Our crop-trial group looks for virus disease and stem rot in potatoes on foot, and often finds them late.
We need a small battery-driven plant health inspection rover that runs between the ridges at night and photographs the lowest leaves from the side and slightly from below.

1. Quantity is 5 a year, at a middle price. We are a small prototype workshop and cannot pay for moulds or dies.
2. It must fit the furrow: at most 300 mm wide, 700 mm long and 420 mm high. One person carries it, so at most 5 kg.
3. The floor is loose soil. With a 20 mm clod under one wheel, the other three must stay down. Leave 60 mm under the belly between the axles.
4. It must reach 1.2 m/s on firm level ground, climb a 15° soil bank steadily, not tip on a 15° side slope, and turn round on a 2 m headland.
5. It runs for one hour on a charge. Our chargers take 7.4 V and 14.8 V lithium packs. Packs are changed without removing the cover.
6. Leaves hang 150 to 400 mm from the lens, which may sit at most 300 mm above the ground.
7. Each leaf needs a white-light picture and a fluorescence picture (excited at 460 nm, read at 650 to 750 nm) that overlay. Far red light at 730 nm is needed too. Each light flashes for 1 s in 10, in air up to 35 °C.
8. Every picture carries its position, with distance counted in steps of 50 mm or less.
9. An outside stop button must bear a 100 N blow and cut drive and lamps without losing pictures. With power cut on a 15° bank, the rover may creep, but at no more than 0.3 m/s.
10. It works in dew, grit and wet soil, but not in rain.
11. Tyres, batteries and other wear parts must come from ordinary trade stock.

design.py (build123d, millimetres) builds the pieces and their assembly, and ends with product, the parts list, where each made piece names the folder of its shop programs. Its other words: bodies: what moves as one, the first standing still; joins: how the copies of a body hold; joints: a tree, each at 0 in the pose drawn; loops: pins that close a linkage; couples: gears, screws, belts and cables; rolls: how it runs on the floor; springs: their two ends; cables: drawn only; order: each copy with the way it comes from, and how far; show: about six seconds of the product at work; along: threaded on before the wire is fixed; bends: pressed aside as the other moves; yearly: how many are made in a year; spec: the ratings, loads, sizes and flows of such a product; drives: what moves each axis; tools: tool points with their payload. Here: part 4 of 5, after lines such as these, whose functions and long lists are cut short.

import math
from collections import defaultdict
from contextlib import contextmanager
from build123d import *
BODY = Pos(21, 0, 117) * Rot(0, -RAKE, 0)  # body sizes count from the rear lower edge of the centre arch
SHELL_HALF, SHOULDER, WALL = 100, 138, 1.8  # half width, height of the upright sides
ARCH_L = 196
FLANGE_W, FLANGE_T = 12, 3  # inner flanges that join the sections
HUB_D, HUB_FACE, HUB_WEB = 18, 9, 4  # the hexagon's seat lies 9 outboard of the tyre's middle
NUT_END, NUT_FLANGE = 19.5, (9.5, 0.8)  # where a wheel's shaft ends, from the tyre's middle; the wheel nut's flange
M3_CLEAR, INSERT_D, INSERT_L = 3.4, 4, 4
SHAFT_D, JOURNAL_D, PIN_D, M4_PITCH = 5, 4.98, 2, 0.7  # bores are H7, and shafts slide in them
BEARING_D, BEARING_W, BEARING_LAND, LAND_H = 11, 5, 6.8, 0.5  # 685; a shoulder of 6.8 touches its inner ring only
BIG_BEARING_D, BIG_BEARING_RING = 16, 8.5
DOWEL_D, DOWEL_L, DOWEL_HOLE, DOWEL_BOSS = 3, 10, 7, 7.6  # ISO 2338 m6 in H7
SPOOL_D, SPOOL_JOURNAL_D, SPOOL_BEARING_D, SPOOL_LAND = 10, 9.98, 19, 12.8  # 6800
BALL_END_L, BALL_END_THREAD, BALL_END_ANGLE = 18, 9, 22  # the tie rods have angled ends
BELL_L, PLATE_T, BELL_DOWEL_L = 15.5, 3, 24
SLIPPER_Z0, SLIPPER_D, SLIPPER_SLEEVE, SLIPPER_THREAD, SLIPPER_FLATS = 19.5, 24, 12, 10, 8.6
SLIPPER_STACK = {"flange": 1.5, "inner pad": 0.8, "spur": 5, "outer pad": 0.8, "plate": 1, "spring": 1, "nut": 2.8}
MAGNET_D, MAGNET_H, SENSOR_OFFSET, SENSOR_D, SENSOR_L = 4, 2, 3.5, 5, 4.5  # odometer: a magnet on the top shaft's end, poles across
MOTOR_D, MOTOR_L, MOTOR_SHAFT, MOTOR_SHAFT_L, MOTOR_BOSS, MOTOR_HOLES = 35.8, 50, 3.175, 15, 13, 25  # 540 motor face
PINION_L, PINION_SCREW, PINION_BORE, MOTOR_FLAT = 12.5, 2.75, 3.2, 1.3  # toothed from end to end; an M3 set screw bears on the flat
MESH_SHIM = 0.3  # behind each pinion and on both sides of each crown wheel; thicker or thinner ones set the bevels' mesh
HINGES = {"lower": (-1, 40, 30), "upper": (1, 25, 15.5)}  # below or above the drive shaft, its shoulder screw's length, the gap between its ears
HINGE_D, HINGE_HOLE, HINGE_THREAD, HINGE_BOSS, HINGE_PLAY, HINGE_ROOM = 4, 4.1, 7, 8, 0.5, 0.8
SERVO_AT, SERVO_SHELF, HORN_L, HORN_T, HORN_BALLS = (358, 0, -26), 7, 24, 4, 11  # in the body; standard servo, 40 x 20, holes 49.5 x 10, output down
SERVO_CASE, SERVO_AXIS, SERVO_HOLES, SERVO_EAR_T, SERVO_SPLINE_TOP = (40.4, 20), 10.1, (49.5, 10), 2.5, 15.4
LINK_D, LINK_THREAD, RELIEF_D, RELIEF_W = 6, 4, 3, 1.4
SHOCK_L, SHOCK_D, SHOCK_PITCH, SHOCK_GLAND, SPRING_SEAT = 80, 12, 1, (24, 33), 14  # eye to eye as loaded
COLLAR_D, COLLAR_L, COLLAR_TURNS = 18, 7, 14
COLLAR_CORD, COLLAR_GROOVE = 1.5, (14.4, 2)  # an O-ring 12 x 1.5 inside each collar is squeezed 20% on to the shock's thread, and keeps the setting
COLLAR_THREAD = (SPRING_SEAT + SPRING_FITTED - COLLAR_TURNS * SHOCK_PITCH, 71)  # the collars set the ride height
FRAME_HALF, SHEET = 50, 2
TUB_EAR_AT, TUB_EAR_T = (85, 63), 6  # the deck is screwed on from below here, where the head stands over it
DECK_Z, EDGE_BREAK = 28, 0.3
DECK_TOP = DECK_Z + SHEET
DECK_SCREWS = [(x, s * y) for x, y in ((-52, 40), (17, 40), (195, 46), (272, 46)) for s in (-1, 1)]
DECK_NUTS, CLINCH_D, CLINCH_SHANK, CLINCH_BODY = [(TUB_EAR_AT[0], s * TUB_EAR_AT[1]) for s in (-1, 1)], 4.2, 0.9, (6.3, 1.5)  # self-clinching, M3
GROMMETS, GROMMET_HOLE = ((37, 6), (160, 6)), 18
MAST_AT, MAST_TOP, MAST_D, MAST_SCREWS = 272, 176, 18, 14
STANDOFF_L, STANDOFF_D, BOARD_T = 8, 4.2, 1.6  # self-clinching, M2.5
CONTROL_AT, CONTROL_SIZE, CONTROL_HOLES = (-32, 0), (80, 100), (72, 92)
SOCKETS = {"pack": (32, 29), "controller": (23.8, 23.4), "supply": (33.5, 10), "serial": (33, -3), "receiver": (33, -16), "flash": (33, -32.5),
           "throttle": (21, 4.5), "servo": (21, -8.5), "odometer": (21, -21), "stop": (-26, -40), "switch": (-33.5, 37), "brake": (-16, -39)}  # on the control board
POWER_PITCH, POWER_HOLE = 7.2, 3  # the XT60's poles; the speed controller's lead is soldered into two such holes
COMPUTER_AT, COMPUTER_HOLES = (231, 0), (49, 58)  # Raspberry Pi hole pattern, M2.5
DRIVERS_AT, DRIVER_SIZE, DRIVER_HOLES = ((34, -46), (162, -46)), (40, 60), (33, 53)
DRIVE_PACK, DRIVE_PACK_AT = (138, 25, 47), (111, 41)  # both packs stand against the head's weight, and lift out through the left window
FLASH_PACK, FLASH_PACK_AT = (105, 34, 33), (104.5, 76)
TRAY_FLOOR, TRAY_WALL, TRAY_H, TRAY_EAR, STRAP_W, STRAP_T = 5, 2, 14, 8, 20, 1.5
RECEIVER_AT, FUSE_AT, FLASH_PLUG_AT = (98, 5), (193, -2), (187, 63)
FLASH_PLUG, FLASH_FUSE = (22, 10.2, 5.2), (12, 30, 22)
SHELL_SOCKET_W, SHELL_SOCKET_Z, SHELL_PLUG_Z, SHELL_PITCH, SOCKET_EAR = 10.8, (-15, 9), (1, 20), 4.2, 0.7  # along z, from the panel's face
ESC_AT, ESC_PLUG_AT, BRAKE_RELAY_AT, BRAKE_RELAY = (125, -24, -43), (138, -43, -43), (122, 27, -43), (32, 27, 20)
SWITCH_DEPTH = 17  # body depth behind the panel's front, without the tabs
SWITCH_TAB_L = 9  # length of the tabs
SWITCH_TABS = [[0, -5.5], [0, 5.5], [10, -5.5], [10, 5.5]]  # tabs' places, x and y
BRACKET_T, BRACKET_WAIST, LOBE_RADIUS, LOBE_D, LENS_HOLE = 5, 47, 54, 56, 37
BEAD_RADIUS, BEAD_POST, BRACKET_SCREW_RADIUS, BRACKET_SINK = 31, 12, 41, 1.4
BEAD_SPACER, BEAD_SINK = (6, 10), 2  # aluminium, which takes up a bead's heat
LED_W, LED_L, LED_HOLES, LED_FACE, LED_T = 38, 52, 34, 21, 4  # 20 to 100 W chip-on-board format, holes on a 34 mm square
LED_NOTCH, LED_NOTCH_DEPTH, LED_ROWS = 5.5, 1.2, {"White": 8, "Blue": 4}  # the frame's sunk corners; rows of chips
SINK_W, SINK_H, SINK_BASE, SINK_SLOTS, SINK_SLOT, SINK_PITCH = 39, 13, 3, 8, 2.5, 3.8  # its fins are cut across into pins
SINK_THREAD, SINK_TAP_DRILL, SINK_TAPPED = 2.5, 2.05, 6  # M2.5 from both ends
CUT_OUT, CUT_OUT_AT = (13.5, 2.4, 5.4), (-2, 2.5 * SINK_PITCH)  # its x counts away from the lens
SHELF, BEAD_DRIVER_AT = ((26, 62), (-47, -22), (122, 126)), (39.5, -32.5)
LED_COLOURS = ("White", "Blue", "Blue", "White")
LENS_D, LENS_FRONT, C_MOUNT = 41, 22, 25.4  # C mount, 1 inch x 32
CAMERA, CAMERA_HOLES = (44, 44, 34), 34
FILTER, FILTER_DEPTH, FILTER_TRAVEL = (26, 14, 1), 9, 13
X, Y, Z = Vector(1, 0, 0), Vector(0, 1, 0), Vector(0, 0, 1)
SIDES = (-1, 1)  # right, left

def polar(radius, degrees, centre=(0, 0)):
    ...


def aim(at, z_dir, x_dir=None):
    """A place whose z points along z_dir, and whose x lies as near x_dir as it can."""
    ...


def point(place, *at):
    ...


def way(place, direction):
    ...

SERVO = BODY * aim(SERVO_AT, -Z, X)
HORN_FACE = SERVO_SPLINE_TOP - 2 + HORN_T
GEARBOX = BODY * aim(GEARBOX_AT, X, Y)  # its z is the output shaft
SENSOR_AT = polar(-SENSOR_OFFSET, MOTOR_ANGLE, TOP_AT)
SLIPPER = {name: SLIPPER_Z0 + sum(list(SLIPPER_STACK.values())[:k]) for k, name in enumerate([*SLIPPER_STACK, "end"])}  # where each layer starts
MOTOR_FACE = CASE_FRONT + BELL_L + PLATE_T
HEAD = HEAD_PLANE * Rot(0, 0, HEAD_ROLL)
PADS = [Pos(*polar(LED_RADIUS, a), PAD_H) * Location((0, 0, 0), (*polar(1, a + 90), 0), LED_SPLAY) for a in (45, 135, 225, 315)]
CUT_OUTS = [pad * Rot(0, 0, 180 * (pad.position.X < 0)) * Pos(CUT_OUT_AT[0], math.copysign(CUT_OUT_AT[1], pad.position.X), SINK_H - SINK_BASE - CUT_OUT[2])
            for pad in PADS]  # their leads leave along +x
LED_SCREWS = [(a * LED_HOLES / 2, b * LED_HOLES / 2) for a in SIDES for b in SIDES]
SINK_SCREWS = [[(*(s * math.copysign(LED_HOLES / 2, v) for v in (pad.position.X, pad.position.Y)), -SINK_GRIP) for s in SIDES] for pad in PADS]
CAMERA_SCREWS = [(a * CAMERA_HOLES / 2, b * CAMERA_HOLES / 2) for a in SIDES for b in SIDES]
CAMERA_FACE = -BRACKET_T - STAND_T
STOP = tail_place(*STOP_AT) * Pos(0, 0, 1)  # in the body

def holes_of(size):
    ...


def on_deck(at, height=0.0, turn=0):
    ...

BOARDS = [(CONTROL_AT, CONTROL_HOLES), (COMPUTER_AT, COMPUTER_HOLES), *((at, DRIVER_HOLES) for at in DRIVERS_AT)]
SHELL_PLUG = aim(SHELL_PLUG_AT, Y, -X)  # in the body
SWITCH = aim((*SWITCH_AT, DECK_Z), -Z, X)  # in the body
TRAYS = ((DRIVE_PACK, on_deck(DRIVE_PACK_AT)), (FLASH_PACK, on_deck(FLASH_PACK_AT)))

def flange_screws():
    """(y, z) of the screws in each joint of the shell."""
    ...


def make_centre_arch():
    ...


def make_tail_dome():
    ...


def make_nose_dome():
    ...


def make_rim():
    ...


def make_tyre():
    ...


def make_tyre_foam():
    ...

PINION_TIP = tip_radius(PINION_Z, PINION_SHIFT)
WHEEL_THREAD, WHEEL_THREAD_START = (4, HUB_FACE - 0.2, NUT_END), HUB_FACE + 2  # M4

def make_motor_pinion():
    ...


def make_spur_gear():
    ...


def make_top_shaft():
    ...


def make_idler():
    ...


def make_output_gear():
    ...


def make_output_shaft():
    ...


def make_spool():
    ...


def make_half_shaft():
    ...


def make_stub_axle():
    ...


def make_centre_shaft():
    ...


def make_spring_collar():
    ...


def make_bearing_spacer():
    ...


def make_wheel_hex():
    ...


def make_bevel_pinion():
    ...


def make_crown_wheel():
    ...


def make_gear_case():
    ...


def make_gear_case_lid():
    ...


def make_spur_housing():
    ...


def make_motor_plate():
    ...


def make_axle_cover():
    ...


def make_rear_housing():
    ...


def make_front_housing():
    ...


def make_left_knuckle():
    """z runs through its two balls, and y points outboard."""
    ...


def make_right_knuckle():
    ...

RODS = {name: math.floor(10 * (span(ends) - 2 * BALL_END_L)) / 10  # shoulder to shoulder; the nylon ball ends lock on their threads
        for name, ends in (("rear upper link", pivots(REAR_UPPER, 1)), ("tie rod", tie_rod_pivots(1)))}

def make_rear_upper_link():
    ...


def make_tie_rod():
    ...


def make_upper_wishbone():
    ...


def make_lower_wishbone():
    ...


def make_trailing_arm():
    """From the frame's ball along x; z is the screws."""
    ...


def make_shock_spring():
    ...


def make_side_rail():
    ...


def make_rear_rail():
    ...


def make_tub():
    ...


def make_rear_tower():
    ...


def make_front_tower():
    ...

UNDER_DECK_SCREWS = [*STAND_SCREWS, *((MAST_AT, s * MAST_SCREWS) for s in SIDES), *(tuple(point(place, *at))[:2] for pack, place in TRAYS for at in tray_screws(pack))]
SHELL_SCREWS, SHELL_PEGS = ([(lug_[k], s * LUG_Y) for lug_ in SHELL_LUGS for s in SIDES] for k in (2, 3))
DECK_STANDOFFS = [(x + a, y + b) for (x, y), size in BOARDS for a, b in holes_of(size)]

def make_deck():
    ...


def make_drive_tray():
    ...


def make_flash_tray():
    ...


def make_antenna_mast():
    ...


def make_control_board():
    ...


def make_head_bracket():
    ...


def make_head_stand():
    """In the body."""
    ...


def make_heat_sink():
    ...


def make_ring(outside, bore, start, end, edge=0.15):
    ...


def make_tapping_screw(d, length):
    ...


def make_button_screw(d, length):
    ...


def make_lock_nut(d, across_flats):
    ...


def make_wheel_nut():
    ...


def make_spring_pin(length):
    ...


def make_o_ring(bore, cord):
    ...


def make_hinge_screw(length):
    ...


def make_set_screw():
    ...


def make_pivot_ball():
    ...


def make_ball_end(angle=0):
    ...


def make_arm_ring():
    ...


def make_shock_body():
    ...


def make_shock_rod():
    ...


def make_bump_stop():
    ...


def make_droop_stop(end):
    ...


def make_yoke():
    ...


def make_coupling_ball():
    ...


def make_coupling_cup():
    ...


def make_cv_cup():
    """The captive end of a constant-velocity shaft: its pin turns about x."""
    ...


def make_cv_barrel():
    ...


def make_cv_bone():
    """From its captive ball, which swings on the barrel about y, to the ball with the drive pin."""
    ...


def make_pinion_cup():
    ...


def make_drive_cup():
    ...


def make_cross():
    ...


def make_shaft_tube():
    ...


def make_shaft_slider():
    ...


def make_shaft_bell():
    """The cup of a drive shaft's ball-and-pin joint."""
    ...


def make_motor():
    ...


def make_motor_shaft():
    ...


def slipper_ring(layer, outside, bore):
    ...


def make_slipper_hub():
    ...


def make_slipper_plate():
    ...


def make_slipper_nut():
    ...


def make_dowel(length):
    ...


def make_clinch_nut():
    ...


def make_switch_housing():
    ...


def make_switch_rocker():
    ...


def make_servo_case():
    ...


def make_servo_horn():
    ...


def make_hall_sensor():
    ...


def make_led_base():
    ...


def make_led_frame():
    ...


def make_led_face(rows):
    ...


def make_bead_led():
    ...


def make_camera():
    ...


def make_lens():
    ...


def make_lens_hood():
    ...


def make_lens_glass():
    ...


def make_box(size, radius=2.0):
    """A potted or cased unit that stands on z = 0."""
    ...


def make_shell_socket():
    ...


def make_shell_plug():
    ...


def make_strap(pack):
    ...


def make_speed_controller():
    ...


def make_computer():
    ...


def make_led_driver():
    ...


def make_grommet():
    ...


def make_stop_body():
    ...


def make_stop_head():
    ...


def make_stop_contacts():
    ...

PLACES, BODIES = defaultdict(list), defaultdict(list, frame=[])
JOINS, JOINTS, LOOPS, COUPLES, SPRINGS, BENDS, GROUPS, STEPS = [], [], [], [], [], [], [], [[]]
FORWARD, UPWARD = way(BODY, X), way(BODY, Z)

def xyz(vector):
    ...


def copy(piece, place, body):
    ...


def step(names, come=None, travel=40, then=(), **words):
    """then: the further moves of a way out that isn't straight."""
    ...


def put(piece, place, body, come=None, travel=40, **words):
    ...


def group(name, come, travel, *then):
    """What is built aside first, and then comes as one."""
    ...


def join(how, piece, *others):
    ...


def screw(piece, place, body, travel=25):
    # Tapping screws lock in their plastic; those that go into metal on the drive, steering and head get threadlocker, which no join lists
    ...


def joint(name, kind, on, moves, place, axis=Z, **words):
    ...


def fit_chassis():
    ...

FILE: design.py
def fit_deck():
    with group("deck", UPWARD, 30):
        deck = put("Deck", BODY * Pos(0, 0, DECK_Z), "frame")
        for at in GROMMETS:
            put("Grommet", BODY * Pos(*at, DECK_Z), "frame", UPWARD, 10)
        step(posts := [copy("Standoff", BODY * Pos(*at, DECK_Z), "frame") for at in DECK_STANDOFFS], -UPWARD, 15)
        step(nuts := [copy("Clinch nut M3", BODY * on_deck(at), "frame") for at in DECK_NUTS], UPWARD, 10)
        join("press", deck, *posts, *nuts)  # they clinch themselves in
        step([switch := copy("Main switch", BODY * SWITCH, "frame"), copy("Main switch rocker", BODY * SWITCH, "frame")], -UPWARD, 35)
        join("snap", switch, deck)
        stand = put("Head stand", BODY, "frame", UPWARD)
        join("snap", put("Shell socket", BODY * SHELL_PLUG, "frame", Y, 25), stand)
        put("Antenna mast", BODY * on_deck((MAST_AT, 0)), "frame", UPWARD)
        for name, (_, place) in zip(("Drive", "Flash"), TRAYS):
            put(f"{name} tray", BODY * place, "frame", UPWARD)
        for at in UNDER_DECK_SCREWS:
            screw("Tapping screw 2.9x9.5", BODY * aim((*at, DECK_Z), -Z), "frame")
    for at in DECK_SCREWS:
        screw("Tapping screw 2.9x9.5", BODY * on_deck(at), "frame")
    for at in DECK_NUTS:
        screw("Screw M3x10", BODY * aim((*at, DECK_Z - TUB_EAR_T), -Z), "frame", 100)
    for piece, (at, holes) in zip(("Control board", "Computer", "LED driver", "LED driver"), BOARDS):
        posts = [(at[0] + a, at[1] + b) for a, b in holes_of(holes)]
        put(piece, BODY * on_deck(at, STANDOFF_L), "frame", UPWARD)
        step([copy("Screw M2.5x8", BODY * on_deck(post, STANDOFF_L + BOARD_T), "frame") for post in posts], UPWARD, 30)
    for name, (_, place) in zip(("Drive", "Flash"), TRAYS):
        battery = put(f"{name} battery", BODY * place * Pos(0, 0, TRAY_FLOOR), "frame", UPWARD)
        join("tie", put(f"{name} strap", BODY * place, "frame", in_place="threaded"), battery)  # hook and loop
    for piece, at in (("Radio receiver", RECEIVER_AT), ("Flash fuse", FUSE_AT), ("Flash plug", FLASH_PLUG_AT)):
        join("glue", put(piece, BODY * on_deck(at), "frame", UPWARD), deck)  # foam tape, like the next two; under a plug's fixed half only
    join("glue", put("Satellite receiver", BODY * Pos(MAST_AT, 0, MAST_TOP), "frame", UPWARD), "Antenna mast-1")
    join("glue", put("Bead driver", BODY * Pos(*BEAD_DRIVER_AT, SHELF[2][1]), "frame", UPWARD), "Head stand-1")


def fit_head():
    head, out = BODY * HEAD, way(BODY * HEAD, Z)
    glass = head * Pos(-FILTER_TRAVEL / 2, 0, CAMERA_FACE - FILTER_DEPTH)
    step([copy("Camera", head * Pos(0, 0, CAMERA_FACE), "frame"), copy("Filter", glass, "filter")], -out, 40)
    joint("filter", "slide", "frame", "filter", glass, X, range=[0, FILTER_TRAVEL])
    for at in CAMERA_SCREWS:
        screw("Screw M3x8", head * Pos(*at, -2 - BRACKET_T), "frame")
    with group("lamp", out, 30):
        put("Head bracket", head, "frame")
        for pad, colour, screws, cut_out in zip(PADS, LED_COLOURS, SINK_SCREWS, CUT_OUTS):
            place, away = head * pad * Pos(0, 0, SINK_H), way(head * pad, Z)
            with group(f"heat sink {len(PLACES['Heat sink']) + 1}", away, 40):
                sink = put("Heat sink", head * pad, "frame")
                join("glue", put("Thermal cut-out", head * cut_out, "frame", -away, 25), sink)  # heat-conducting epoxy, which also beds its leads
            step([copy("Screw M2.5x8", head * pad * aim(at, -Z), "frame") for at in screws], -away, 25)
            step(parts := [copy(f"{colour} LED {part}", place, "frame") for part in ("base", "frame", "face")], away, 20)
            join("glue", parts[2], parts[0])
            step([copy("Screw M2.5x8", place * Pos(*at, LED_T - LED_NOTCH_DEPTH), "frame") for at in LED_SCREWS], away, 20)  # over thermal paste
        for k in range(4):
            post = head * Rot(0, 0, 90 * k) * Pos(BEAD_RADIUS, 0, 0)
            spacer = put("Bead spacer", post * Pos(0, 0, BEAD_POST - BEAD_SPACER[1]), "frame", out)
            screw("Screw M3x10", post * aim((0, 0, BEAD_SINK - BRACKET_T), -Z), "frame")
            join("glue", put("Bead LED", post * Pos(0, 0, BEAD_POST), "frame", out), spacer)  # heat-conducting epoxy
    for k in range(4):
        screw("Tapping screw 2.9x9.5", head * Pos(*polar(BRACKET_SCREW_RADIUS, 90 * k), -BRACKET_SINK), "frame", 45)
    step(lens := [copy(piece, head * Pos(0, 0, CAMERA_FACE), "frame") for piece in ("Lens glass", "Lens")], out, 60)
    join("glue", *lens)  # cemented in its barrel
    join("press", put("Lens hood", head * Pos(0, 0, CAMERA_FACE), "frame", out, 40), lens[1])


def fit_shell():
    """It comes off only for repairs; its one plug is parted through the left window first."""
    stop, out = BODY * STOP, way(BODY * STOP, Z)
    with group("shell", UPWARD, 260):
        band = put("Centre arch", BODY, "frame")
        for at in SHELL_SCREWS:
            join("press", screw("Insert M3", BODY * aim((*at, DECK_TOP), -Z), "frame", 45), band)  # melted in
        for dome, x, s in (("Tail dome", 0, -1), ("Nose dome", ARCH_L, 1)):
            put(dome, BODY, "frame", s * FORWARD, 20)
            for y, z in flange_screws():
                way_in = [xyz(way(BODY, move)) for move in ((-s * 15, 0, 0), (0, -y / 2, SHOULDER - z), (0, 0, -2 * SHOULDER))]
                put("Screw M3x12", BODY * aim((x - s * FLANGE_T, y, z), -s * X), "frame", path=way_in)
                screw("Lock nut M3", BODY * aim((x + s * FLANGE_T, y, z), s * X), "frame", 10)
        step([copy("Stop button body", stop, "frame"), copy("Stop button head", stop, "frame")], out, 20)
        put("Stop button nut", stop, "frame", -out, 15)
        put("Stop button contacts", stop, "frame", -out, 15)
    for at in SHELL_SCREWS:
        screw("Screw M3x6", BODY * aim((*at, DECK_Z), -Z), "frame", 100)
    join("snap", put("Shell plug", BODY * SHELL_PLUG, "frame", Y, 120), "Shell socket-1")


def fit_wheels():
    for place, body in WHEELS:
        out = way(place, Z)
        with group(f"wheel {len(PLACES['Rim']) + 1}", out, 50):
            rim = put("Rim", place, body)
            step([tyre := copy("Tyre", aim(place.position, out, -Z), body), copy("Tyre foam", place, body)], out, 50)
            join("glue", tyre, rim)
        screw("Lock nut M4", place * Pos(0, 0, HUB_FACE + HUB_WEB), body)
        TYRES.append([body, tyre])


SIDE_NAMES, WHEELS, TYRES = {-1: "right", 1: "left"}, [], []
fit_chassis()
fit_deck()
fit_head()
fit_wheels()
fit_shell()


# ================================================================ cables: silicone wire, in the body unless another place is named
CABLES = []
MAIN_WIRE, FLASH_WIRE, LAMP_WIRE, BEAD_WIRE, LEAD, USB = 3, 2.3, 1.5, 1, 2, 3  # 16, 18, 22 and 26 AWG, three-core signal lead, USB


def end(place, at, out, body="frame"):
    """A terminal, and the way in which its wire leaves it."""
    return body, point(place, at), way(place, out)


def via(place, *points, body="frame"):
    return [(body, point(place, at), None) for at in points]


def cable(d, colour, start, between_ends, finish):
    stops = [start, *between_ends, (*finish[:2], -finish[2])]
    through = []
    for k, (body, at, along) in enumerate(stops):
        along = along or (at - stops[k - 1][1]).normalized() + (stops[k + 1][1] - at).normalized()
        through.append([body, xyz(at), xyz(along.normalized())])
    CABLES.append({"d": d, "finish": f"{colour} rubber", "through": through})


def plug(name, shift=(0, 0)):
    return end(BODY * on_deck(CONTROL_AT, STANDOFF_L + BOARD_T), Vector(SOCKETS[name]) + Vector(shift) + Z, Z)


def terminal(driver, side, x):
    return end(BODY * on_deck(DRIVERS_AT[driver], STANDOFF_L + BOARD_T + 10), (x, side * (DRIVER_SIZE[1] / 2 - 4), 0), Z)


def shell_pin(side, column, row):
    """One of the four poles, on the socket (-1) or on the shell's plug (1)."""
    return end(BODY * SHELL_PLUG, (-column * SHELL_PITCH / 2, row * SHELL_PITCH / 2, SHELL_PLUG_Z[1] if side > 0 else SHELL_SOCKET_Z[0]), side * Z)


def switch_tab(k):
    return end(BODY * SWITCH, (*SWITCH_TABS[k], -SWITCH_DEPTH - SWITCH_TAB_L), -Z)


def wire_drive():
    """The speed controller's red lead reaches the motor through the brake relay's changeover; its black lead is looped through the rest contact's tab."""
    motor = PLACES["Motor"][0]

    def relay(x, y):
        return end(BODY * Pos(BRAKE_RELAY_AT), (x, y, BRAKE_RELAY[2]), Z)

    cable(LEAD, "grey", plug("brake"),
          via(BODY, (-42, -33, 62), (-16, -10, 74), (12, 4, 68), (31, 5, 50), (33, 4.5, 29), (42, 11, 9), (88, 24, 3), (107, 27, -6)), relay(-11, 0))
    for s, colour in zip(SIDES, ("black", "red")):
        cable(MAIN_WIRE, colour, end(BODY * TRAYS[0][1], (-DRIVE_PACK[0] / 2, 3 * s, 40), -X), via(BODY, (24, 38.5 + 3.3 * s, 72), (4, 30.5 + 3.6 * s, 60)),
              plug("pack", (0, s * POWER_PITCH / 2)))
        cable(MAIN_WIRE, colour, plug("controller", (0, s * POWER_PITCH / 2)),
              via(BODY, (-7, 21 + 3 * s, 62), (12, 14 + 2 * s, 76), (35 + 1.6 * s, 9, 55), (37 + 1.8 * s, 8.3, 29), (46 + s, 2, 11 + 2 * s), (95, -28, 12 + 2 * s),
                  (143, -43 + 2 * s, 8), (160, -44 + 2 * s, -8), (161, -44 + 2 * s, -25)), end(BODY, (150, -43 + 2 * s, -36), X))
        cable(MAIN_WIRE, colour, end(BODY, (126, -43, -35 + 2 * s), -X),
              via(BODY, (109, -43, -34 + 2 * s), (100.5, -39.5, -34 + 2 * s), (97, -31, -34 + 2 * s), (100.5, -22.5, -34 + 2 * s)),
              end(BODY, (108, -19, -34 + 2 * s), -X))
        cable(MAIN_WIRE, colour, end(BODY, (142, -33 + 2 * s, -31), X),
              via(BODY, (150, -33 + 2 * s, -27), (153, -33 + 2 * s, -18), (146, -31 + 2 * s, -5), (130 + 2 * s, -12, 1), (123 + 2 * s, 14, -1)), relay(1 + 3 * s, 0))
        cable(MAIN_WIRE, colour, relay(4 + 6 * s, 6 - 2 * s),
              via(BODY, (130 + 4 * s, 24, 4), (136 + 2 * s, -6, 14), (144 + 2 * s, -30, 17), (158, -42 + 2 * s, 14), (175, -43.5 + 2 * s, 8),
                  (198, -40 + 2 * s, 9), (226, -30 + 7 * s, 15), (243.5, -28 + 8 * s, 5 - 2 * s)),
              ("frame", point(motor, 11.8 * s, 0, -MOTOR_L - 3.5), UPWARD))
    cable(LEAD, "black", end(BODY, (108, -13, -29), -X),
          via(BODY, (98, -13, -19), (90, -10, 0), (52, -2, 4), (37, 2.5, 16), (37, 2.5, 38), (20, 3, 60), (-5, 5, 61)), plug("throttle"))
    over_deck = lambda y: via(BODY, (160, y, 29), (152, y, 46), (100, y - 3, 50), (50, y - 8, 52))
    for k, colour in ((-1, "brown"), (0, "red"), (1, "orange")):  # the servo's ribbon
        aside = Pos(0, k * LAMP_WIRE, 0)
        cable(LAMP_WIRE, colour, end(SERVO, (SERVO_AXIS, -k * LAMP_WIRE, -23), X),
              via(BODY * aside, (384, 0, 6), (370, 3, 17), (319, 15, 17), (275, 15, 6), (253, 15, 5), (230, 16, 9), (186, 19, 17), (167, 12, 19)) +
              over_deck(8.5 + k * LAMP_WIRE) + via(BODY * aside, (15, -3, 66), (-6, -6, 62)), plug("servo", (0, k * 2.5)))
    cable(LEAD, "grey", end(GEARBOX, (*SENSOR_AT, MOTOR_FACE + 9), Z), via(BODY, (208, -3, 15), (203, 11, 21), (180, 14, 23), (166, 7, 21)) + over_deck(4) +
          via(BODY, (14, -10, 68), (-7, -18, 63)), plug("odometer"))


def wire_control():
    header = BODY * on_deck(COMPUTER_AT, STANDOFF_L + BOARD_T)
    cable(LEAD, "black", end(BODY, (81, 2, 38), -X), via(BODY, (60, -6, 41), (22, -11, 56), (5, -17, 57)), plug("receiver"))
    for name, d, colour, y, pin_y in (("supply", USB, "red", 19, 22), ("serial", LEAD, "grey", 14, 14)):
        socket_y = SOCKETS[name][1]
        cable(d, colour, plug(name), via(BODY, (6, socket_y, 62), (30, y - 2, 72), (110, y, 62), (182, y, 70), (203, pin_y, 63)), end(header, (-24.5, pin_y, 8.5), Z))
    cable(USB, "black", end(BODY * HEAD, (0, -11.5, CAMERA_FACE - CAMERA[2] + 5), -Z),
          via(BODY, (108, 10, 120), (145, 8, 104), (200, -44, 92), (229, -78, 70), (232, -73, 49)), end(header, (1, -54, 5), -Y))
    cable(USB, "black", end(BODY, (MAST_AT, 0, MAST_TOP), -Z),
          via(BODY, (MAST_AT, 0, 120), (MAST_AT + 1, 0, 70), (267, 0, 55), (256, -6, 53), (254, -25, 64), (253, -56, 79), (250, -73, 66)),
          end(header, (19, -54, 12), -Y))
    for s in SIDES:
        cable(LAMP_WIRE, "black", end(BODY * STOP, (-4.4, 6.65 * s, -34), -Z),
              via(BODY, (-44, 22 + 4 * s, 122), (-24, 34 + 2 * s, 98), (12, 36 + 2 * s, 100), (40, 32 + 2 * s, 101), (50 + 2 * s, 23 + s, 100.1)), shell_pin(1, s, 1))
        cable(LAMP_WIRE, "black", shell_pin(-1, s, 1),
              via(BODY, (42, -34 - 2 * s, 100), (10, -40 - s, 92), (-30, -41 - s, 80), (-54 + 1.3 * s, -40, 64)), plug("stop", (s, 0)))
        cable(FLASH_WIRE, "red", plug("switch", (0, 2 * s)),
              via(BODY, (-58, 39 + 2 * s, 62), (-20, 45 + 1.2 * s, 66), (12, 42 + 1.2 * s, 52), (34, 24, 46 + 1.2 * s), (110, 23.5, 46 + 1.2 * s),
                  (184, 24, 48 + 1.2 * s), (204, 54, 70 + 1.2 * s), (226 + 4 * s, 72, 76)), switch_tab(1 + s))


def wire_flash():
    beads = BODY * Pos(*BEAD_DRIVER_AT, SHELF[2][1])
    pack, fuse = (BODY * on_deck(at) for at in (FLASH_PLUG_AT, FUSE_AT))
    half, middle = FLASH_PLUG[0] / 2, FLASH_PLUG[2] / 2
    for s, colour in zip(SIDES, ("red", "black")):
        cable(FLASH_WIRE, colour, end(BODY * TRAYS[1][1], (FLASH_PACK[0] / 2, 2.5 * s - 8, 18), X), [], end(pack, (-half, 2.5 * s, middle), -X))
        cable(FLASH_WIRE, "red", end(BODY * STOP, (4.4, 6.65 * s, -34), -Z),
              via(BODY, (-38, 23 + 4 * s, 128), (-22, 40 + 2 * s, 96), (12, 38 + 2 * s, 94), (39, 33 + 2 * s, 96), (50 + 2 * s, 23 + s, 95.9)), shell_pin(1, s, -1))
    cable(FLASH_WIRE, "red", end(pack, (half, -2.5, middle), X), via(BODY, (208, 51, 34), (198, 33, 40)), end(fuse, (0, FLASH_FUSE[1] / 2, 12), Y))
    cable(FLASH_WIRE, "red", end(fuse, (0, -FLASH_FUSE[1] / 2, 12), -Y),
          via(BODY, (193, -29, 53), (194, -18, 68), (197, 18, 78), (208, 56, 82), (231, 63, 74)), switch_tab(3))
    cable(FLASH_WIRE, "red", switch_tab(1),
          via(BODY, (220, 60, 68), (203, 46, 62), (186, 23, 42), (110, 23, 40), (44, 20, 42), (20, 6, 70), (20, -24, 88), (40, -39, 96)), shell_pin(-1, 1, -1))
    cable(FLASH_WIRE, "red", shell_pin(-1, -1, -1), via(BODY, (41, -34, 93), (29, -27, 80)), terminal(0, 1, -7))
    cable(FLASH_WIRE, "black", end(pack, (half, 2.5, middle), X), via(BODY, (207, 64, 42), (199, 54, 54), (188, 30, 60), (184, 5, 72), (173, -16, 68)), terminal(1, 1, 7))
    for x, colour in ((-4, "red"), (4, "black")):
        cable(FLASH_WIRE, colour, terminal(0, 1, x), via(BODY, (40 + x, -14, 64), (62, -2 + x / 2, 68), (134, -2 + x / 2, 68), (156 + x, -14, 64)), terminal(1, 1, x))
        cable(LAMP_WIRE, colour, terminal(0, 1, x / 2), via(BODY, (34 + x / 2, -14, 90), (36 + x / 2, -12, 124)), end(beads, (x / 2, 10, 8), Y))
    cable(LAMP_WIRE, "black", plug("flash", (0, -5)), via(BODY, (8, -36, 70), (30, -25, 72), (39, -21, 62)), terminal(0, 1, 7))  # the enable lines' return
    for y, route, finish in ((-3, [(8, -34, 66), (28, -22, 66)], terminal(0, 1, 0)),
                             (-1, [(6, -30, 68), (50, -4, 76), (140, -5, 74), (160, -18, 64)], terminal(1, 1, 0)),
                             (1, [(4, -28, 80), (26, -12, 120)], end(beads, (-8, 10, 8), Y))):
        cable(LAMP_WIRE, "grey", plug("flash", (0, y)), via(BODY, *route), finish)


def wire_lamp():
    """Each colour's two LEDs lie in parallel; the four beads lie in series."""
    head, beads = BODY * HEAD, BODY * Pos(*BEAD_DRIVER_AT, SHELF[2][1])

    def tab(pad, side, out):
        return end(head * PADS[pad], (side * (LED_W / 2 + 3), 3.5 * out, SINK_H + 1.5 + LAMP_WIRE / 2), (0, out, 0.5))

    def bead(k, side):
        return end(head * Rot(0, 0, 90 * k), (BEAD_RADIUS, 6 * side, BEAD_POST + 1), side * Y)

    cable(LAMP_WIRE, "black", tab(0, 1, -1), via(head, (61, 14, 28), (62, -12, 28)), tab(3, 1, 1))
    cable(LAMP_WIRE, "red", tab(0, -1, -1), via(head, (16, 20, 37), (23, 0, 34), (16, -20, 37)), tab(3, -1, 1))
    cable(LAMP_WIRE, "red", tab(3, -1, -1), via(head, (15, -55, 33), (32, -68, 25), (50, -69, 17)) + via(BODY, (156, -73, 68)), terminal(1, -1, -4))
    cable(LAMP_WIRE, "black", tab(3, 1, -1), via(head, (62, -53, 25)) + via(BODY, (166, -74, 72)), terminal(1, -1, 4))
    cable(LAMP_WIRE, "black", tab(1, -1, -1), via(head, (-59, 18, 26), (-60, -14, 27)), tab(2, -1, 1))
    cable(LAMP_WIRE, "red", tab(1, 1, -1), via(head, (-16, 20, 37), (-23, 0, 34), (-16, -20, 37)), tab(2, 1, 1))
    cable(LAMP_WIRE, "red", tab(2, 1, -1), via(head, (-12, -53, 33), (-22, -65, 26), (-45, -68, 19)) + via(BODY, (42, -73, 62)), terminal(0, -1, 4))
    cable(LAMP_WIRE, "black", tab(2, -1, -1), via(head, (-60, -53, 25)) + via(BODY, (32, -74, 66)), terminal(0, -1, -4))
    for k, colour in ((3, "black"), (0, "red"), (1, "black")):
        cable(BEAD_WIRE, colour, bead(k, 1), via(head * Rot(0, 0, 90 * k), (27, 10.5, 11), (18, 10.5, 8), (13.2, 13.2, 8), (10.5, 18, 8), (10.5, 27, 11)), bead(k + 1, -1))
    cable(BEAD_WIRE, "red", bead(2, 1), via(head, (-36, -10, 11), (-54, -4, 3), (-62, 0, -6)), end(beads, (-3, -10, 12), -Y))
    cable(BEAD_WIRE, "black", bead(3, -1), via(head, (-10.5, -27, 11), (-10.5, -18, 6), (-13.2, -13.2, 4), (-20, -10, 3), (-52, -8, 2), (-60, -4, -6)),
          end(beads, (1, -10, 10), -Y))


def wire_cut_outs():
    """One loop through all four, behind the bracket; each one's two leads are bedded in its epoxy between the fins, and leave through the vent."""
    head = BODY * HEAD

    def lead(pad, s, toward):
        """A lead's terminal, and two stops on its way to (-1) or from (1) the bracket's back."""
        place, z, bend = head * CUT_OUTS[pad], CUT_OUT[2] / 2 + 1.2 * s, 5.2 + 1.2 * s
        return end(place, (CUT_OUT[0] / 2, 0, z), X), [end(place, (CUT_OUT[0] / 2 + bend, 0, depth), toward * Z) for depth in (z - bend, -25)[::-toward]]

    for first, second, s, route in ((2, 3, 1, [(-45, -24, -26), (-32, -24, -42), (0, -29, -46), (32, -29, -42), (45, -27, -26)]),
                                    (3, 0, -1, [(44, -14, -24), (44, 28, -24)]), (0, 1, 1, [(28, 45, -24), (-28, 45, -24)])):
        (start, out), (finish, back) = lead(first, s, -1), lead(second, s, 1)
        cable(BEAD_WIRE, "white", start, out + via(head, *route) + back, finish)
    for pad, y, route in ((1, 3, [(40, -18, 166), (14, -18, 130), (2, -28, 80)]), (2, 5, [(48, -42, 113), (14, -29, 108), (2, -26, 70)])):
        start, out = lead(pad, -1, -1)
        cable(BEAD_WIRE, "white", start, out + via(BODY, *route), plug("flash", (0, y)))


wire_drive()
wire_control()
wire_flash()
wire_lamp()
wire_cut_outs()


def placed(piece, shape):
    return [place * shape for place in PLACES[piece]]


if __name__ == "__main__":
    assembly = Compound(children=[
        *placed("Tub", make_tub()),  # Tub
        *placed("Gear case", make_gear_case()),  # Gear case
        *placed("Output shaft", make_output_shaft()),  # Output shaft
        *placed("Output gear", make_output_gear()),  # Output gear
        *placed("Idler", make_idler()),  # Idler
        *placed("Top shaft", make_top_shaft()),  # Top shaft
        *placed("Gear case lid", make_gear_case_lid()),  # Gear case lid
        *placed("Spur gear", make_spur_gear()),  # Spur gear
        *placed("Slipper hub", make_slipper_hub()),  # Slipper hub
        *placed("Slipper pad", slipper_ring("inner pad", SLIPPER_D, SLIPPER_SLEEVE)),  # Slipper pad
        *placed("Slipper plate", make_slipper_plate()),  # Slipper plate
        *placed("Slipper spring", slipper_ring("spring", 20, SLIPPER_THREAD + 0.2)),  # Slipper spring
        *placed("Slipper nut", make_slipper_nut()),  # Slipper nut
        *placed("Magnet", make_ring(MAGNET_D, 0, 0, MAGNET_H)),  # Magnet
        *placed("Spur housing", make_spur_housing()),  # Spur housing
        *placed("Motor", make_motor()),  # Motor
        *placed("Motor shaft", make_motor_shaft()),  # Motor shaft
        *placed("Motor pinion", make_motor_pinion()),  # Motor pinion
        *placed("Set screw", make_set_screw()),  # Set screw
        *placed("Motor plate", make_motor_plate()),  # Motor plate
        *placed("Hall sensor", make_hall_sensor()),  # Hall sensor
        *placed("Speed controller", make_speed_controller()),  # Speed controller
        *placed("Power plug", make_box((24, 8, 14), 1.5)),  # Power plug
        *placed("Brake relay", make_box(BRAKE_RELAY)),  # Brake relay
        *placed("Shaft yoke", make_yoke()),  # Shaft yoke
        *placed("Shaft cross", make_cross()),  # Shaft cross
        *placed("Shaft tube", make_shaft_tube()),  # Shaft tube
        *placed("Shaft slider", make_shaft_slider()),  # Shaft slider
        *placed("Shaft bell", make_shaft_bell()),  # Shaft bell
        *placed("Side rail", make_side_rail()),  # Side rail
        *placed("Trailing arm", make_trailing_arm()),  # Trailing arm
        *placed("Arm bearing ring", make_arm_ring()),  # Arm bearing ring
        *placed("Arm bearing ball", make_pivot_ball()),  # Arm bearing ball
        *placed("Ball end", make_ball_end()),  # Ball end
        *placed("Ball end ball", make_pivot_ball()),  # Ball end ball
        *placed("Rear housing", make_rear_housing()),  # Rear housing
        *placed("Bevel pinion", make_bevel_pinion()),  # Bevel pinion
        *placed("Bearing spacer", make_bearing_spacer()),  # Bearing spacer
        *placed("Pinion shim", make_ring(7, SHAFT_D, 0, MESH_SHIM, 0)),  # Pinion shim
        *placed("Crown shim", make_ring(12, SPOOL_D, 0, MESH_SHIM, 0)),  # Crown shim
        *placed("Spool", make_spool()),  # Spool
        *placed("Crown wheel", make_crown_wheel()),  # Crown wheel
        *placed("Half shaft", make_half_shaft()),  # Half shaft
        *placed("Wheel hex", make_wheel_hex()),  # Wheel hex
        *placed("Axle cover", make_axle_cover()),  # Axle cover
        *placed("Front housing", make_front_housing()),  # Front housing
        *placed("Centre shaft", make_centre_shaft()),  # Centre shaft
        *placed("CV cup", make_cv_cup()),  # CV cup
        *placed("CV barrel", make_cv_barrel()),  # CV barrel
        *placed("CV bone", make_cv_bone()),  # CV bone
        *placed("Pinion cup", make_pinion_cup()),  # Pinion cup
        *placed("Drive cup", make_drive_cup()),  # Drive cup
        *placed("Stub axle", make_stub_axle()),  # Stub axle
        *placed("Coupling ball", make_coupling_ball()),  # Coupling ball
        *placed("Coupling cup", make_coupling_cup()),  # Coupling cup
        *placed("Left knuckle", make_left_knuckle()),  # Left knuckle
        *placed("Right knuckle", make_right_knuckle()),  # Right knuckle
        *placed("Upper wishbone", make_upper_wishbone()),  # Upper wishbone
        *placed("Lower wishbone", make_lower_wishbone()),  # Lower wishbone
        *placed("Hinge screw 4x25", make_hinge_screw(25)),  # Hinge screw 4x25
        *placed("Hinge screw 4x40", make_hinge_screw(40)),  # Hinge screw 4x40
        *placed("Servo", make_servo_case()),  # Servo
        *placed("Servo output", make_ring(5.9, 3, 9.6, SERVO_SPLINE_TOP)),  # Servo output
        *placed("Servo horn", make_servo_horn()),  # Servo horn
        *placed("Tie rod", make_tie_rod()),  # Tie rod
        *placed("Angled end", make_ball_end(BALL_END_ANGLE)),  # Angled end
        *placed("Angled end ball", make_pivot_ball()),  # Angled end ball
        *placed("Rear upper link", make_rear_upper_link()),  # Rear upper link
        *placed("Front tower", make_front_tower()),  # Front tower
        *placed("Rear rail", make_rear_rail()),  # Rear rail
        *placed("Rear tower", make_rear_tower()),  # Rear tower
        *placed("Shock body", make_shock_body()),  # Shock body
        *placed("Shock rod", make_shock_rod()),  # Shock rod
        *placed("Rear bump stop", make_bump_stop()),  # Rear bump stop
        *placed("Rear droop stop", make_droop_stop("rear")),  # Rear droop stop
        *placed("Shock ball", make_pivot_ball()),  # Shock ball
        *placed("Rear spring", make_shock_spring()),  # Rear spring
        *placed("Front spring", make_shock_spring()),  # Front spring
        *placed("Spring collar", make_spring_collar()),  # Spring collar
        *placed("Collar O-ring", make_o_ring(SHOCK_D, COLLAR_CORD)),  # Collar O-ring
        *placed("Front bump stop", make_bump_stop()),  # Front bump stop
        *placed("Front droop stop", make_droop_stop("front")),  # Front droop stop
        *placed("Deck", make_deck()),  # Deck
        *placed("Grommet", make_grommet()),  # Grommet
        *placed("Standoff", make_ring(STANDOFF_D, 2.5, 0, SHEET + STANDOFF_L)),  # Standoff
        *placed("Clinch nut M3", make_clinch_nut()),  # Clinch nut M3
        *placed("Main switch", make_switch_housing()),  # Main switch
        *placed("Main switch rocker", make_switch_rocker()),  # Main switch rocker
        *placed("Head stand", make_head_stand()),  # Head stand
        *placed("Antenna mast", make_antenna_mast()),  # Antenna mast
        *placed("Drive tray", make_drive_tray()),  # Drive tray
        *placed("Flash tray", make_flash_tray()),  # Flash tray
        *placed("Control board", make_control_board()),  # Control board
        *placed("Computer", make_computer()),  # Computer
        *placed("LED driver", make_led_driver()),  # LED driver
        *placed("Drive battery", make_box(DRIVE_PACK, 3)),  # Drive battery
        *placed("Drive strap", make_strap(DRIVE_PACK)),  # Drive strap
        *placed("Flash battery", make_box(FLASH_PACK, 3)),  # Flash battery
        *placed("Flash strap", make_strap(FLASH_PACK)),  # Flash strap
        *placed("Radio receiver", make_box((34, 22, 13))),  # Radio receiver
        *placed("Flash fuse", make_box(FLASH_FUSE)),  # Flash fuse
        *placed("Flash plug", make_box(FLASH_PLUG, 1.5)),  # Flash plug
        *placed("Shell socket", make_shell_socket()),  # Shell socket
        *placed("Shell plug", make_shell_plug()),  # Shell plug
        *placed("Satellite receiver", make_box((44, 44, 14), 12)),  # Satellite receiver
        *placed("Bead driver", make_box((26, 20, 15), 1)),  # Bead driver
        *placed("Camera", make_camera()),  # Camera
        *placed("Filter", make_box(FILTER, 0)),  # Filter

        *placed("Head bracket", make_head_bracket()),  # Head bracket
        *placed("Heat sink", make_heat_sink()),  # Heat sink
        *placed("Thermal cut-out", make_box(CUT_OUT, 0.5)),  # Thermal cut-out
        *placed("White LED base", make_led_base()),  # White LED base
        *placed("White LED frame", make_led_frame()),  # White LED frame
        *placed("White LED face", make_led_face(LED_ROWS["White"])),  # White LED face
        *placed("Blue LED base", make_led_base()),  # Blue LED base
        *placed("Blue LED frame", make_led_frame()),  # Blue LED frame
        *placed("Blue LED face", make_led_face(LED_ROWS["Blue"])),  # Blue LED face
        *placed("Bead LED", make_bead_led()),  # Bead LED
        *placed("Bead spacer", make_ring(BEAD_SPACER[0], 3, 0, BEAD_SPACER[1])),  # Bead spacer
        *placed("Lens glass", make_lens_glass()),  # Lens glass
        *placed("Lens", make_lens()),  # Lens
        *placed("Lens hood", make_lens_hood()),  # Lens hood
        *placed("Centre arch", make_centre_arch()),  # Centre arch
        *placed("Tail dome", make_tail_dome()),  # Tail dome
        *placed("Nose dome", make_nose_dome()),  # Nose dome
        *placed("Stop button body", make_stop_body()),  # Stop button body
        *placed("Stop button head", make_stop_head()),  # Stop button head
        *placed("Stop button nut", make_ring(20, 16, -SHEET - 4, -SHEET)),  # Stop button nut
        *placed("Stop button contacts", make_stop_contacts()),  # Stop button contacts
        *placed("Rim", make_rim()),  # Rim
        *placed("Tyre", make_tyre()),  # Tyre
        *placed("Tyre foam", make_tyre_foam()),  # Tyre foam
        *placed("Bearing 625 inner ring", make_ring(BIG_BEARING_RING, SHAFT_D, 0, BEARING_W)),  # Bearing 625 inner ring
        *placed("Bearing 625 outer ring", make_ring(BIG_BEARING_D, BIG_BEARING_RING + 0.2, 0, BEARING_W)),  # Bearing 625 outer ring
        *placed("Bearing 6800 inner ring", make_ring(12.9, SPOOL_D, 0, BEARING_W)),  # Bearing 6800 inner ring
        *placed("Bearing 6800 outer ring", make_ring(SPOOL_BEARING_D, 13.1, 0, BEARING_W)),  # Bearing 6800 outer ring
        *placed("Bearing 685 inner ring", make_ring(6.9, SHAFT_D, 0, BEARING_W)),  # Bearing 685 inner ring
        *placed("Bearing 685 outer ring", make_ring(BEARING_D, 7.1, 0, BEARING_W)),  # Bearing 685 outer ring
        *placed("Dowel 3x10", make_dowel(DOWEL_L)),  # Dowel 3x10
        *placed("Dowel 3x24", make_dowel(BELL_DOWEL_L)),  # Dowel 3x24
        *placed("Insert M3", make_ring(INSERT_D, 3, -INSERT_L, 0)),  # Insert M3
        *placed("Lock nut M3", make_lock_nut(3, 5.5)),  # Lock nut M3
        *placed("Lock nut M4", make_wheel_nut()),  # Lock nut M4
        *placed("Pin 2x10", make_spring_pin(10)),  # Pin 2x10
        *placed("Pin 2x16", make_spring_pin(16)),  # Pin 2x16
        *placed("Screw M2.5x8", make_button_screw(2.5, 8)),  # Screw M2.5x8
        *placed("Screw M3x10", make_button_screw(3, 10)),  # Screw M3x10
        *placed("Screw M3x12", make_button_screw(3, 12)),  # Screw M3x12
        *placed("Screw M3x20", make_button_screw(3, 20)),  # Screw M3x20
        *placed("Screw M3x6", make_button_screw(3, 6)),  # Screw M3x6
        *placed("Screw M3x8", make_button_screw(3, 8)),  # Screw M3x8
        *placed("Tapping screw 2.9x13", make_tapping_screw(2.9, 13)),  # Tapping screw 2.9x13
        *placed("Tapping screw 2.9x16", make_tapping_screw(2.9, 16)),  # Tapping screw 2.9x16
        *placed("Tapping screw 2.9x19", make_tapping_screw(2.9, 19)),  # Tapping screw 2.9x19
        *placed("Tapping screw 2.9x25", make_tapping_screw(2.9, 25)),  # Tapping screw 2.9x25
        *placed("Tapping screw 2.9x9.5", make_tapping_screw(2.9, 9.5)),  # Tapping screw 2.9x9.5
    ])

BLACK_ALLOY = "#202023 anodised aluminium"
BLACK_NYLON = {"material": "PA12", "finish": "#1c1c1e plastic"}
BLACK_FILAMENT = {"material": "PETG", "finish": "#1c1c1e plastic"}
SHELL_WHITE = {"material": "PA12", "finish": "#e9ecec plastic"}
GEAR_STEEL = {"material": "case-hardening steel 16MnCr5", "finish": "steel"}
SHAFT_STEEL = {"material": "stainless steel 420", "finish": "stainless steel"}  # tempered to 34 HRC: a stalled wheel shears a pinned shaft with 270 N/mm2
SPRING_STEEL = {"material": "spring steel", "finish": "blackened steel"}
LINK_ALLOY = {"material": "aluminium 7075-T6", "finish": BLACK_ALLOY}
RAIL_ALLOY = {"material": "aluminium 5052-H32", "finish": "#a29d90 anodised aluminium"}


def made(piece, stock, threads=()):
    return {piece: {"folder": piece.lower().replace(" ", "_").replace("-", "_"), **stock, **({"threads": list(threads)} if threads else {})}}


def unit(name, **pieces):
    """The parts of one bought unit, each with its material, finish, grams and threads."""
    return {piece.replace("_", " "): {"bought": name, "material": material, "finish": finish, "grams": grams, **({"threads": threads} if threads else {})}
            for piece, (material, finish, grams, *threads) in pieces.items()}


def thread(male, d, pitch, start, end):
    return {"male": male, "d": d, "pitch": pitch, "from": list(start), "to": list(end)}


def studs(rod):
    return [thread(True, LINK_THREAD, M4_PITCH, (0, 0, s * (RODS[rod] / 2 + RELIEF_W)), (0, 0, s * (RODS[rod] / 2 + BALL_END_THREAD))) for s in SIDES]


def bumps(*strokes):
    return dict(zip((f"{end} {side} shock rod" for end in ("rear", "front") for side in SIDE_NAMES.values()), strokes))


WHEEL_STUD = [thread(True, WHEEL_THREAD[0], M4_PITCH, (0, 0, WHEEL_THREAD_START), (0, 0, NUT_END))]
ROD_END = ("pa6, glass-filled", "black plastic", 0.7, thread(False, 4, 0.7, (BALL_END_L, 0, 0), (BALL_END_L - BALL_END_THREAD - 0.8, 0, 0)))
PIECES = {
    **made("Nose dome", SHELL_WHITE), **made("Tail dome", SHELL_WHITE), **made("Centre arch", {"material": "PA12", "finish": "#3d68b4 plastic"}),
    **made("Head bracket", {"material": "ASA", "finish": "#e8501a plastic"}),
    **{k: v for piece in ("Tub", "Rear tower", "Front tower", "Gear case", "Gear case lid", "Spur housing", "Rear housing", "Front housing", "Axle cover",
                          "Left knuckle", "Right knuckle", "Upper wishbone", "Lower wishbone", "Trailing arm", "Rim", "Antenna mast")
       for k, v in made(piece, BLACK_NYLON).items()},
    **{k: v for piece in ("Head stand", "Drive tray", "Flash tray") for k, v in made(piece, BLACK_FILAMENT).items()},
    **{k: v for piece in ("Top shaft", "Idler", "Output gear") for k, v in made(piece, GEAR_STEEL).items()},
    **made("Motor pinion", GEAR_STEEL, [thread(False, 3, 0.5, (PINION_TIP, 0, PINION_SCREW), (PINION_BORE / 2, 0, PINION_SCREW))]),
    **{k: v for rod in RODS for k, v in made(rod.capitalize(), LINK_ALLOY, studs(rod)).items()},
    **made("Spur gear", {"material": "acetal (POM)", "finish": "white plastic"}),
    **made("Output shaft", SHAFT_STEEL), **made("Spool", {**SHAFT_STEEL, "material": "stainless steel 303"}), **made("Centre shaft", SHAFT_STEEL),
    **made("Half shaft", SHAFT_STEEL, WHEEL_STUD), **made("Stub axle", SHAFT_STEEL, WHEEL_STUD),
    **made("Wheel hex", {"material": "aluminium 6061-T6", "finish": "aluminium"}),
    **made("Spring collar", {"material": "aluminium 6061-T6", "finish": "aluminium"}, [thread(False, SHOCK_D, SHOCK_PITCH, (0, 0, 0), (0, 0, COLLAR_L))]),
    **made("Rear spring", SPRING_STEEL), **made("Front spring", SPRING_STEEL),
    **made("Bearing spacer", {"material": "aluminium 6061-T6", "finish": "aluminium"}),
    **made("Side rail", RAIL_ALLOY), **made("Rear rail", RAIL_ALLOY),
    **made("Deck", {"material": "aluminium 5052-H32", "finish": "brushed aluminium"}),
    **made("Motor plate", {"material": "aluminium 6061-T6", "finish": "aluminium"}, [thread(False, 5, 0.8, (*SENSOR_AT, 0), (*SENSOR_AT, PLATE_T))]),
    **made("Heat sink", {"material": "aluminium 6063-T6", "finish": "aluminium"},
           [thread(False, SINK_THREAD, 0.45, (*at, z), (*at, z + SINK_TAPPED)) for at in LED_SCREWS for z in (0, SINK_H - SINK_TAPPED)]),
    **made("Control board", {"material": "FR4", "finish": "green plastic"}),

    **{piece: {"bought": piece.replace("Tapping screw", "TAPPING")} for piece in PLACES if piece.startswith("Tapping screw")},
    **{piece: {"bought": piece.replace("Screw", "ISO7380")} for piece in PLACES if piece.startswith("Screw")},
    "Lock nut M3": {"bought": "ISO10511 M3"},
    **unit("flanged nylon-insert lock nut M4, zinc plated", Lock_nut_M4=("steel", "zinc steel", 1.2, thread(False, WHEEL_THREAD[0], M4_PITCH, (0, 0, 0), (0, 0, 5)))),
    **{piece: {"bought": f"slotted spring pin ISO 8752 {piece[4:].replace('x', ' x ')}, heavy duty, 2.82 kN",
               "material": "spring steel", "finish": "oiled spring steel", "flexible": True} for piece in PLACES if piece.startswith("Pin ")},
    **{piece: {"bought": "BEARING " + piece.split()[1]} for piece in PLACES if piece.startswith("Bearing 6")},  # all ordered rubber-sealed, 2RS
    **{piece: {"bought": piece.replace("Dowel", "ISO2338")} for piece in PLACES if piece.startswith("Dowel")},
    "Clinch nut M3": {"bought": "CLINCH M3"},
    "Collar O-ring": {"bought": f"ORING {SHOCK_D}x{COLLAR_CORD}"},
    "Insert M3": {"bought": "INSERT M3x4"}, "Set screw": {"bought": "ISO4026 M3x4"}, "Standoff": {"bought": "STANDOFF M2.5x10"},
    **{f"Hinge screw 4x{length}": {"bought": f"shoulder screw 4 x {length}, M3, stainless", "material": "stainless steel", "finish": "steel",
                                   "threads": [thread(True, 3, 0.5, (0, 0, -length), (0, 0, -length - HINGE_THREAD))]} for _, length, _ in HINGES.values()},
    **unit("shim washer 5 x 7 x 0.3, stainless", Pinion_shim=("stainless steel", "steel", 0.05)),
    **unit("shim washer 10 x 12 x 0.3, stainless", Crown_shim=("stainless steel", "steel", 0.08)),
    **unit("aluminium round spacer M3 x 10, threaded, outside 6", Bead_spacer=("aluminium", "aluminium", 0.61, thread(False, 3, 0.5, (0, 0, 0), (0, 0, BEAD_SPACER[1])))),
    **unit("slipper clutch 24 mm for a 5 mm shaft, 0.2 to 0.8 N m, with keyed plate and self-locking nut",
           Slipper_hub=("aluminium", "aluminium", 3.7, thread(True, SLIPPER_THREAD, 1, (0, 0, SLIPPER["plate"]), (0, 0, SLIPPER["end"]))),
           Slipper_pad=("friction lining", "#6b5a3c plastic", 0.5), Slipper_plate=("steel", "steel", 3), Slipper_spring=("spring steel", "blackened steel", 0.9),
           Slipper_nut=("aluminium", "aluminium", 0.7, thread(False, SLIPPER_THREAD, 1, (0, 0, 0), (0, 0, SLIPPER_STACK["nut"])))),
    **unit("rubber grommet 18 x 14, 2 mm panel", Grommet=("rubber", "black rubber", 1)),
    **unit("1.9 inch crawler tyre 106 x 45 with foam insert", Tyre=("rubber", "#2b2a28 rubber", 78), Tyre_foam=("foam", "grey foam", 7)),
    **unit("rod end M4 with 5.8 mm ball", Ball_end=ROD_END, Ball_end_ball=("stainless steel", "steel", 0.7)),
    **unit("angled rod end M4 with 5.8 mm ball", Angled_end=ROD_END, Angled_end_ball=("stainless steel", "steel", 0.7)),
    **unit("spherical plain bearing 3 x 8 x 4 with 5.8 mm ball", Arm_bearing_ring=("stainless steel", "steel", 0.9), Arm_bearing_ball=("stainless steel", "steel", 0.7)),
    **unit("oil shock absorber 108 mm, 32 mm stroke, threaded body, two rod O-rings, with bump rubbers and travel limiters",
           Shock_body=("aluminium", BLACK_ALLOY, 10, thread(True, SHOCK_D, SHOCK_PITCH, *((0, 0, z) for z in COLLAR_THREAD))), Shock_rod=("steel", "blackened steel", 5),
           Shock_ball=("stainless steel", "steel", 0.7), Rear_bump_stop=("rubber", "black rubber", 0.2), Front_bump_stop=("rubber", "black rubber", 0.2),
           Rear_droop_stop=("pa6", "white plastic", 0.7), Front_droop_stop=("pa6", "white plastic", 0.9)),
    **unit("telescopic drive shaft with a cross joint and a ball-and-pin joint in phase, 5 mm bores, 95 to 135 mm", Shaft_yoke=("steel", "blackened steel", 4.5),
           Shaft_bell=("steel", "blackened steel", 5.5), Shaft_cross=("steel", "steel", 1.2),
           Shaft_tube=("pa6, glass-filled", "black plastic", 4.5), Shaft_slider=("steel", "blackened steel", 15)),
    **unit("ball-and-pin universal joint 11 x 28, 5 mm bores, hardened",
           Coupling_cup=("hardened steel", "blackened steel", 5.5), Coupling_ball=("hardened steel", "blackened steel", 5.5)),
    **unit("constant-velocity drive shaft 46.5 mm, 50 degrees, hardened, with its slotted cup, for 5 mm shafts",
           CV_cup=("hardened steel", "blackened steel", 8), CV_barrel=("hardened steel", "steel", 0.8), CV_bone=("hardened steel", "blackened steel", 5),
           Pinion_cup=("hardened steel", "blackened steel", 13), Drive_cup=("hardened steel", "blackened steel", 7.5)),
    **unit("bevel pinion shaft, module 1, 8 teeth, hardened", Bevel_pinion=("hardened steel", "steel", 5)),
    **unit("bevel crown wheel, module 1, 30 teeth, hardened", Crown_wheel=("hardened steel", "steel", 21)),
    **unit("brushed DC motor 540, 35 turns, 7.4 V 25 W, 11000 rpm, 0.12 N m and 20 A at stall",
           Motor=("steel", "blackened steel", 160, *(thread(False, 3, 0.5, (s * MOTOR_HOLES / 2, 0, 0), (s * MOTOR_HOLES / 2, 0, -4)) for s in SIDES)),
           Motor_shaft=("steel", "steel", 1)),
    **unit("hobby servo standard 60 g, digital, 180 deg, 2 N m", Servo=("pa6, glass-filled", "black plastic", 58.8),
           Servo_output=("brass", "brass", 1.2, thread(False, 3, 0.5, (0, 0, SERVO_SPLINE_TOP), (0, 0, SERVO_SPLINE_TOP - 5)))),
    **unit("servo horn, 25 teeth, 24 mm, two M3 holes 11 mm apart, aluminium",
           Servo_horn=("aluminium", BLACK_ALLOY, 3.8,
                       *(thread(False, 3, 0.5, *((-HORN_L, s * HORN_BALLS / 2, z) for z in (HORN_FACE - HORN_T, HORN_FACE))) for s in SIDES))),
    **unit(f"neodymium disc magnet {MAGNET_D} x {MAGNET_H}, N35, magnetised across its diameter, nickel plated", Magnet=("NdFeB", "nickel", 0.19)),
    **unit("latching Hall sensor M5, 5 V", Hall_sensor=("brass", "nickel", 3, thread(True, 5, 0.8, (0, 0, 0), (0, 0, -SENSOR_L)))),
    **unit("brushed speed controller 7.4 V 40 A with drag brake and 6 V 3 A servo supply", Speed_controller=("aluminium", BLACK_ALLOY, 40)),
    **unit("T plug pair 50 A", Power_plug=("pa6", "#b39245 plastic", 7)), **unit("XT30 plug pair 15 A", Flash_plug=("pa6", "#b39245 plastic", 2)),
    **unit("latching plug and snap-in panel socket, 4 poles, 4.2 mm pitch, 9 A", Shell_socket=("pa66", "white plastic", 2.2), Shell_plug=("pa66", "white plastic", 1.8)),
    **unit("changeover relay 30 A with push-on tabs, 5 V coil", Brake_relay=("pbt", "black plastic", 28)),
    **unit("rectangular rocker switch 31 x 25, cut-out 28.5 x 22, 2-pole, 16 A", Main_switch=("pa66", "black plastic", 10.9), Main_switch_rocker=("pa66", "black plastic", 3.6)),
    **unit("lithium polymer pack 7.4 V 5000 mAh, hard case, with protection board and thermistor", Drive_battery=("lithium polymer", "#26262a plastic", 280)),
    **unit("lithium polymer pack 14.8 V 2200 mAh, with protection board and thermistor", Flash_battery=("lithium polymer", "#30507c plastic", 220)),
    **unit("hook-and-loop strap 20 x 200", Drive_strap=("fabric", "black fabric", 4)), **unit("hook-and-loop strap 20 x 180", Flash_strap=("fabric", "black fabric", 4)),
    **unit("single-board computer Raspberry Pi 4, 5 V 3 A", Computer=("FR4", "#1f7a3c plastic", 52)),
    **unit("constant-current boost converter 10 to 30 V in, 32 V 2 A out, with enable input", LED_driver=("FR4", "#244a38 plastic", 62)),
    **unit("potted constant-current buck converter 700 mA, 9 to 36 V, with enable input", Bead_driver=("abs", "black plastic", 16)),
    **unit("radio receiver 2.4 GHz, 5 V", Radio_receiver=("abs", "black plastic", 9)),
    **unit("RTK satellite receiver with patch antenna and inertial sensor, USB 5 V", Satellite_receiver=("abs", "#d8d8d4 plastic", 38)),
    **unit("in-line holder with blade fuse 7.5 A", Flash_fuse=("pvc", "black plastic", 9)),
    **unit("camera 5 megapixel, C mount with lockable back focus, USB 5 V, with solenoid filter changer: infrared cut and band-pass 650 to 750 nm",
           Filter=("glass", "#7a1010 plastic", 1),
           Camera=("aluminium", BLACK_ALLOY, 75, thread(False, C_MOUNT, 0.794, (0, 0, 0), (0, 0, -4.5)),
                   *(thread(False, 3, 0.5, (*at, 0), (*at, -6)) for at in CAMERA_SCREWS))),
    **unit("lens 8 mm f/1.4, C mount, with push-on hood", Lens=("aluminium", "#17181c paint", 55, thread(True, C_MOUNT, 0.794, (0, 0, 0), (0, 0, -4))),
           Lens_glass=("glass", "#1d2142 plastic", 15), Lens_hood=("abs", "#17181c plastic", 3.5)),
    **unit("chip-on-board LED 460 nm, 32 V 30 W, flashed for 1 s in 10", Blue_LED_base=("aluminium", "#8fb0c8 paint", 12),
           Blue_LED_frame=("pps", "white plastic", 4), Blue_LED_face=("phosphor resin", "#3673c4 plastic", 1)),
    **unit("chip-on-board LED white, 32 V 30 W, flashed for 1 s in 10", White_LED_base=("aluminium", "#cfc99e paint", 12),
           White_LED_frame=("pps", "white plastic", 4), White_LED_face=("phosphor resin", "#d5d8c0 plastic", 1)),
    "Thermal cut-out": {"bought": "miniature bimetal thermal cut-out 13.5 x 5.4 x 2.4, normally closed, opens at 70 C, 2 A",
                        "material": "pbt", "finish": "white plastic", "grams": 0.5},
    **unit("bead LED 730 nm, 2 V 1.4 W, flashed for 1 s in 10", Bead_LED=("pps", "white plastic", 0.5)),
    **unit("emergency stop button 16 mm, 30 mm head, twist release, 2 NC 10 A", Stop_button_body=("pa6", "black plastic", 5, thread(True, 16, 1, (0, 0, -9.5), (0, 0, -0.5))),
           Stop_button_head=("pa6", "red plastic", 6), Stop_button_nut=("pa6", "grey plastic", 1.5, thread(False, 16, 1, (0, 0, -5.9), (0, 0, -2))),
           Stop_button_contacts=("pa6", "grey plastic", 5)),
}

product = {
    "name": "Plant health inspection rover",
    "yearly": 5,
    "pieces": PIECES,
    "bodies": dict(BODIES),
    "joins": JOINS,
    "joints": JOINTS,
    "loops": LOOPS,
    "couples": COUPLES,
    "springs": SPRINGS,
    "bends": BENDS,
    "drives": [  # 0.03 N m rated and 0.12 at stall, through 10.4:1 at 90%; the axles' 3.75:1 make it 1 and 4 N m, and 1.5 m/s
        {"joint": "output", "by": ["Motor-1", "Motor shaft-1"], "rated": 0.28, "peak": 1.1, "speed": 6300, "brake": False},
        {"joint": "steering", "by": ["Servo-1", "Servo output-1"], "rated": 0.67, "peak": 2.0, "speed": 375, "brake": False},
        {"joint": "filter", "by": ["Camera-1", "Filter-1"], "rated": 0.1, "peak": 0.3, "speed": 130, "brake": False}],
    "tools": [{"on": "Lens-1", "at": xyz(point(BODY * HEAD, 0, 0, LENS_FRONT)), "payload_kg": 0}],  # it carries only its own instruments
    "rolls": {"along": [1, 0, 0], "wheels": TYRES, "driven_by": "rear wheels"},
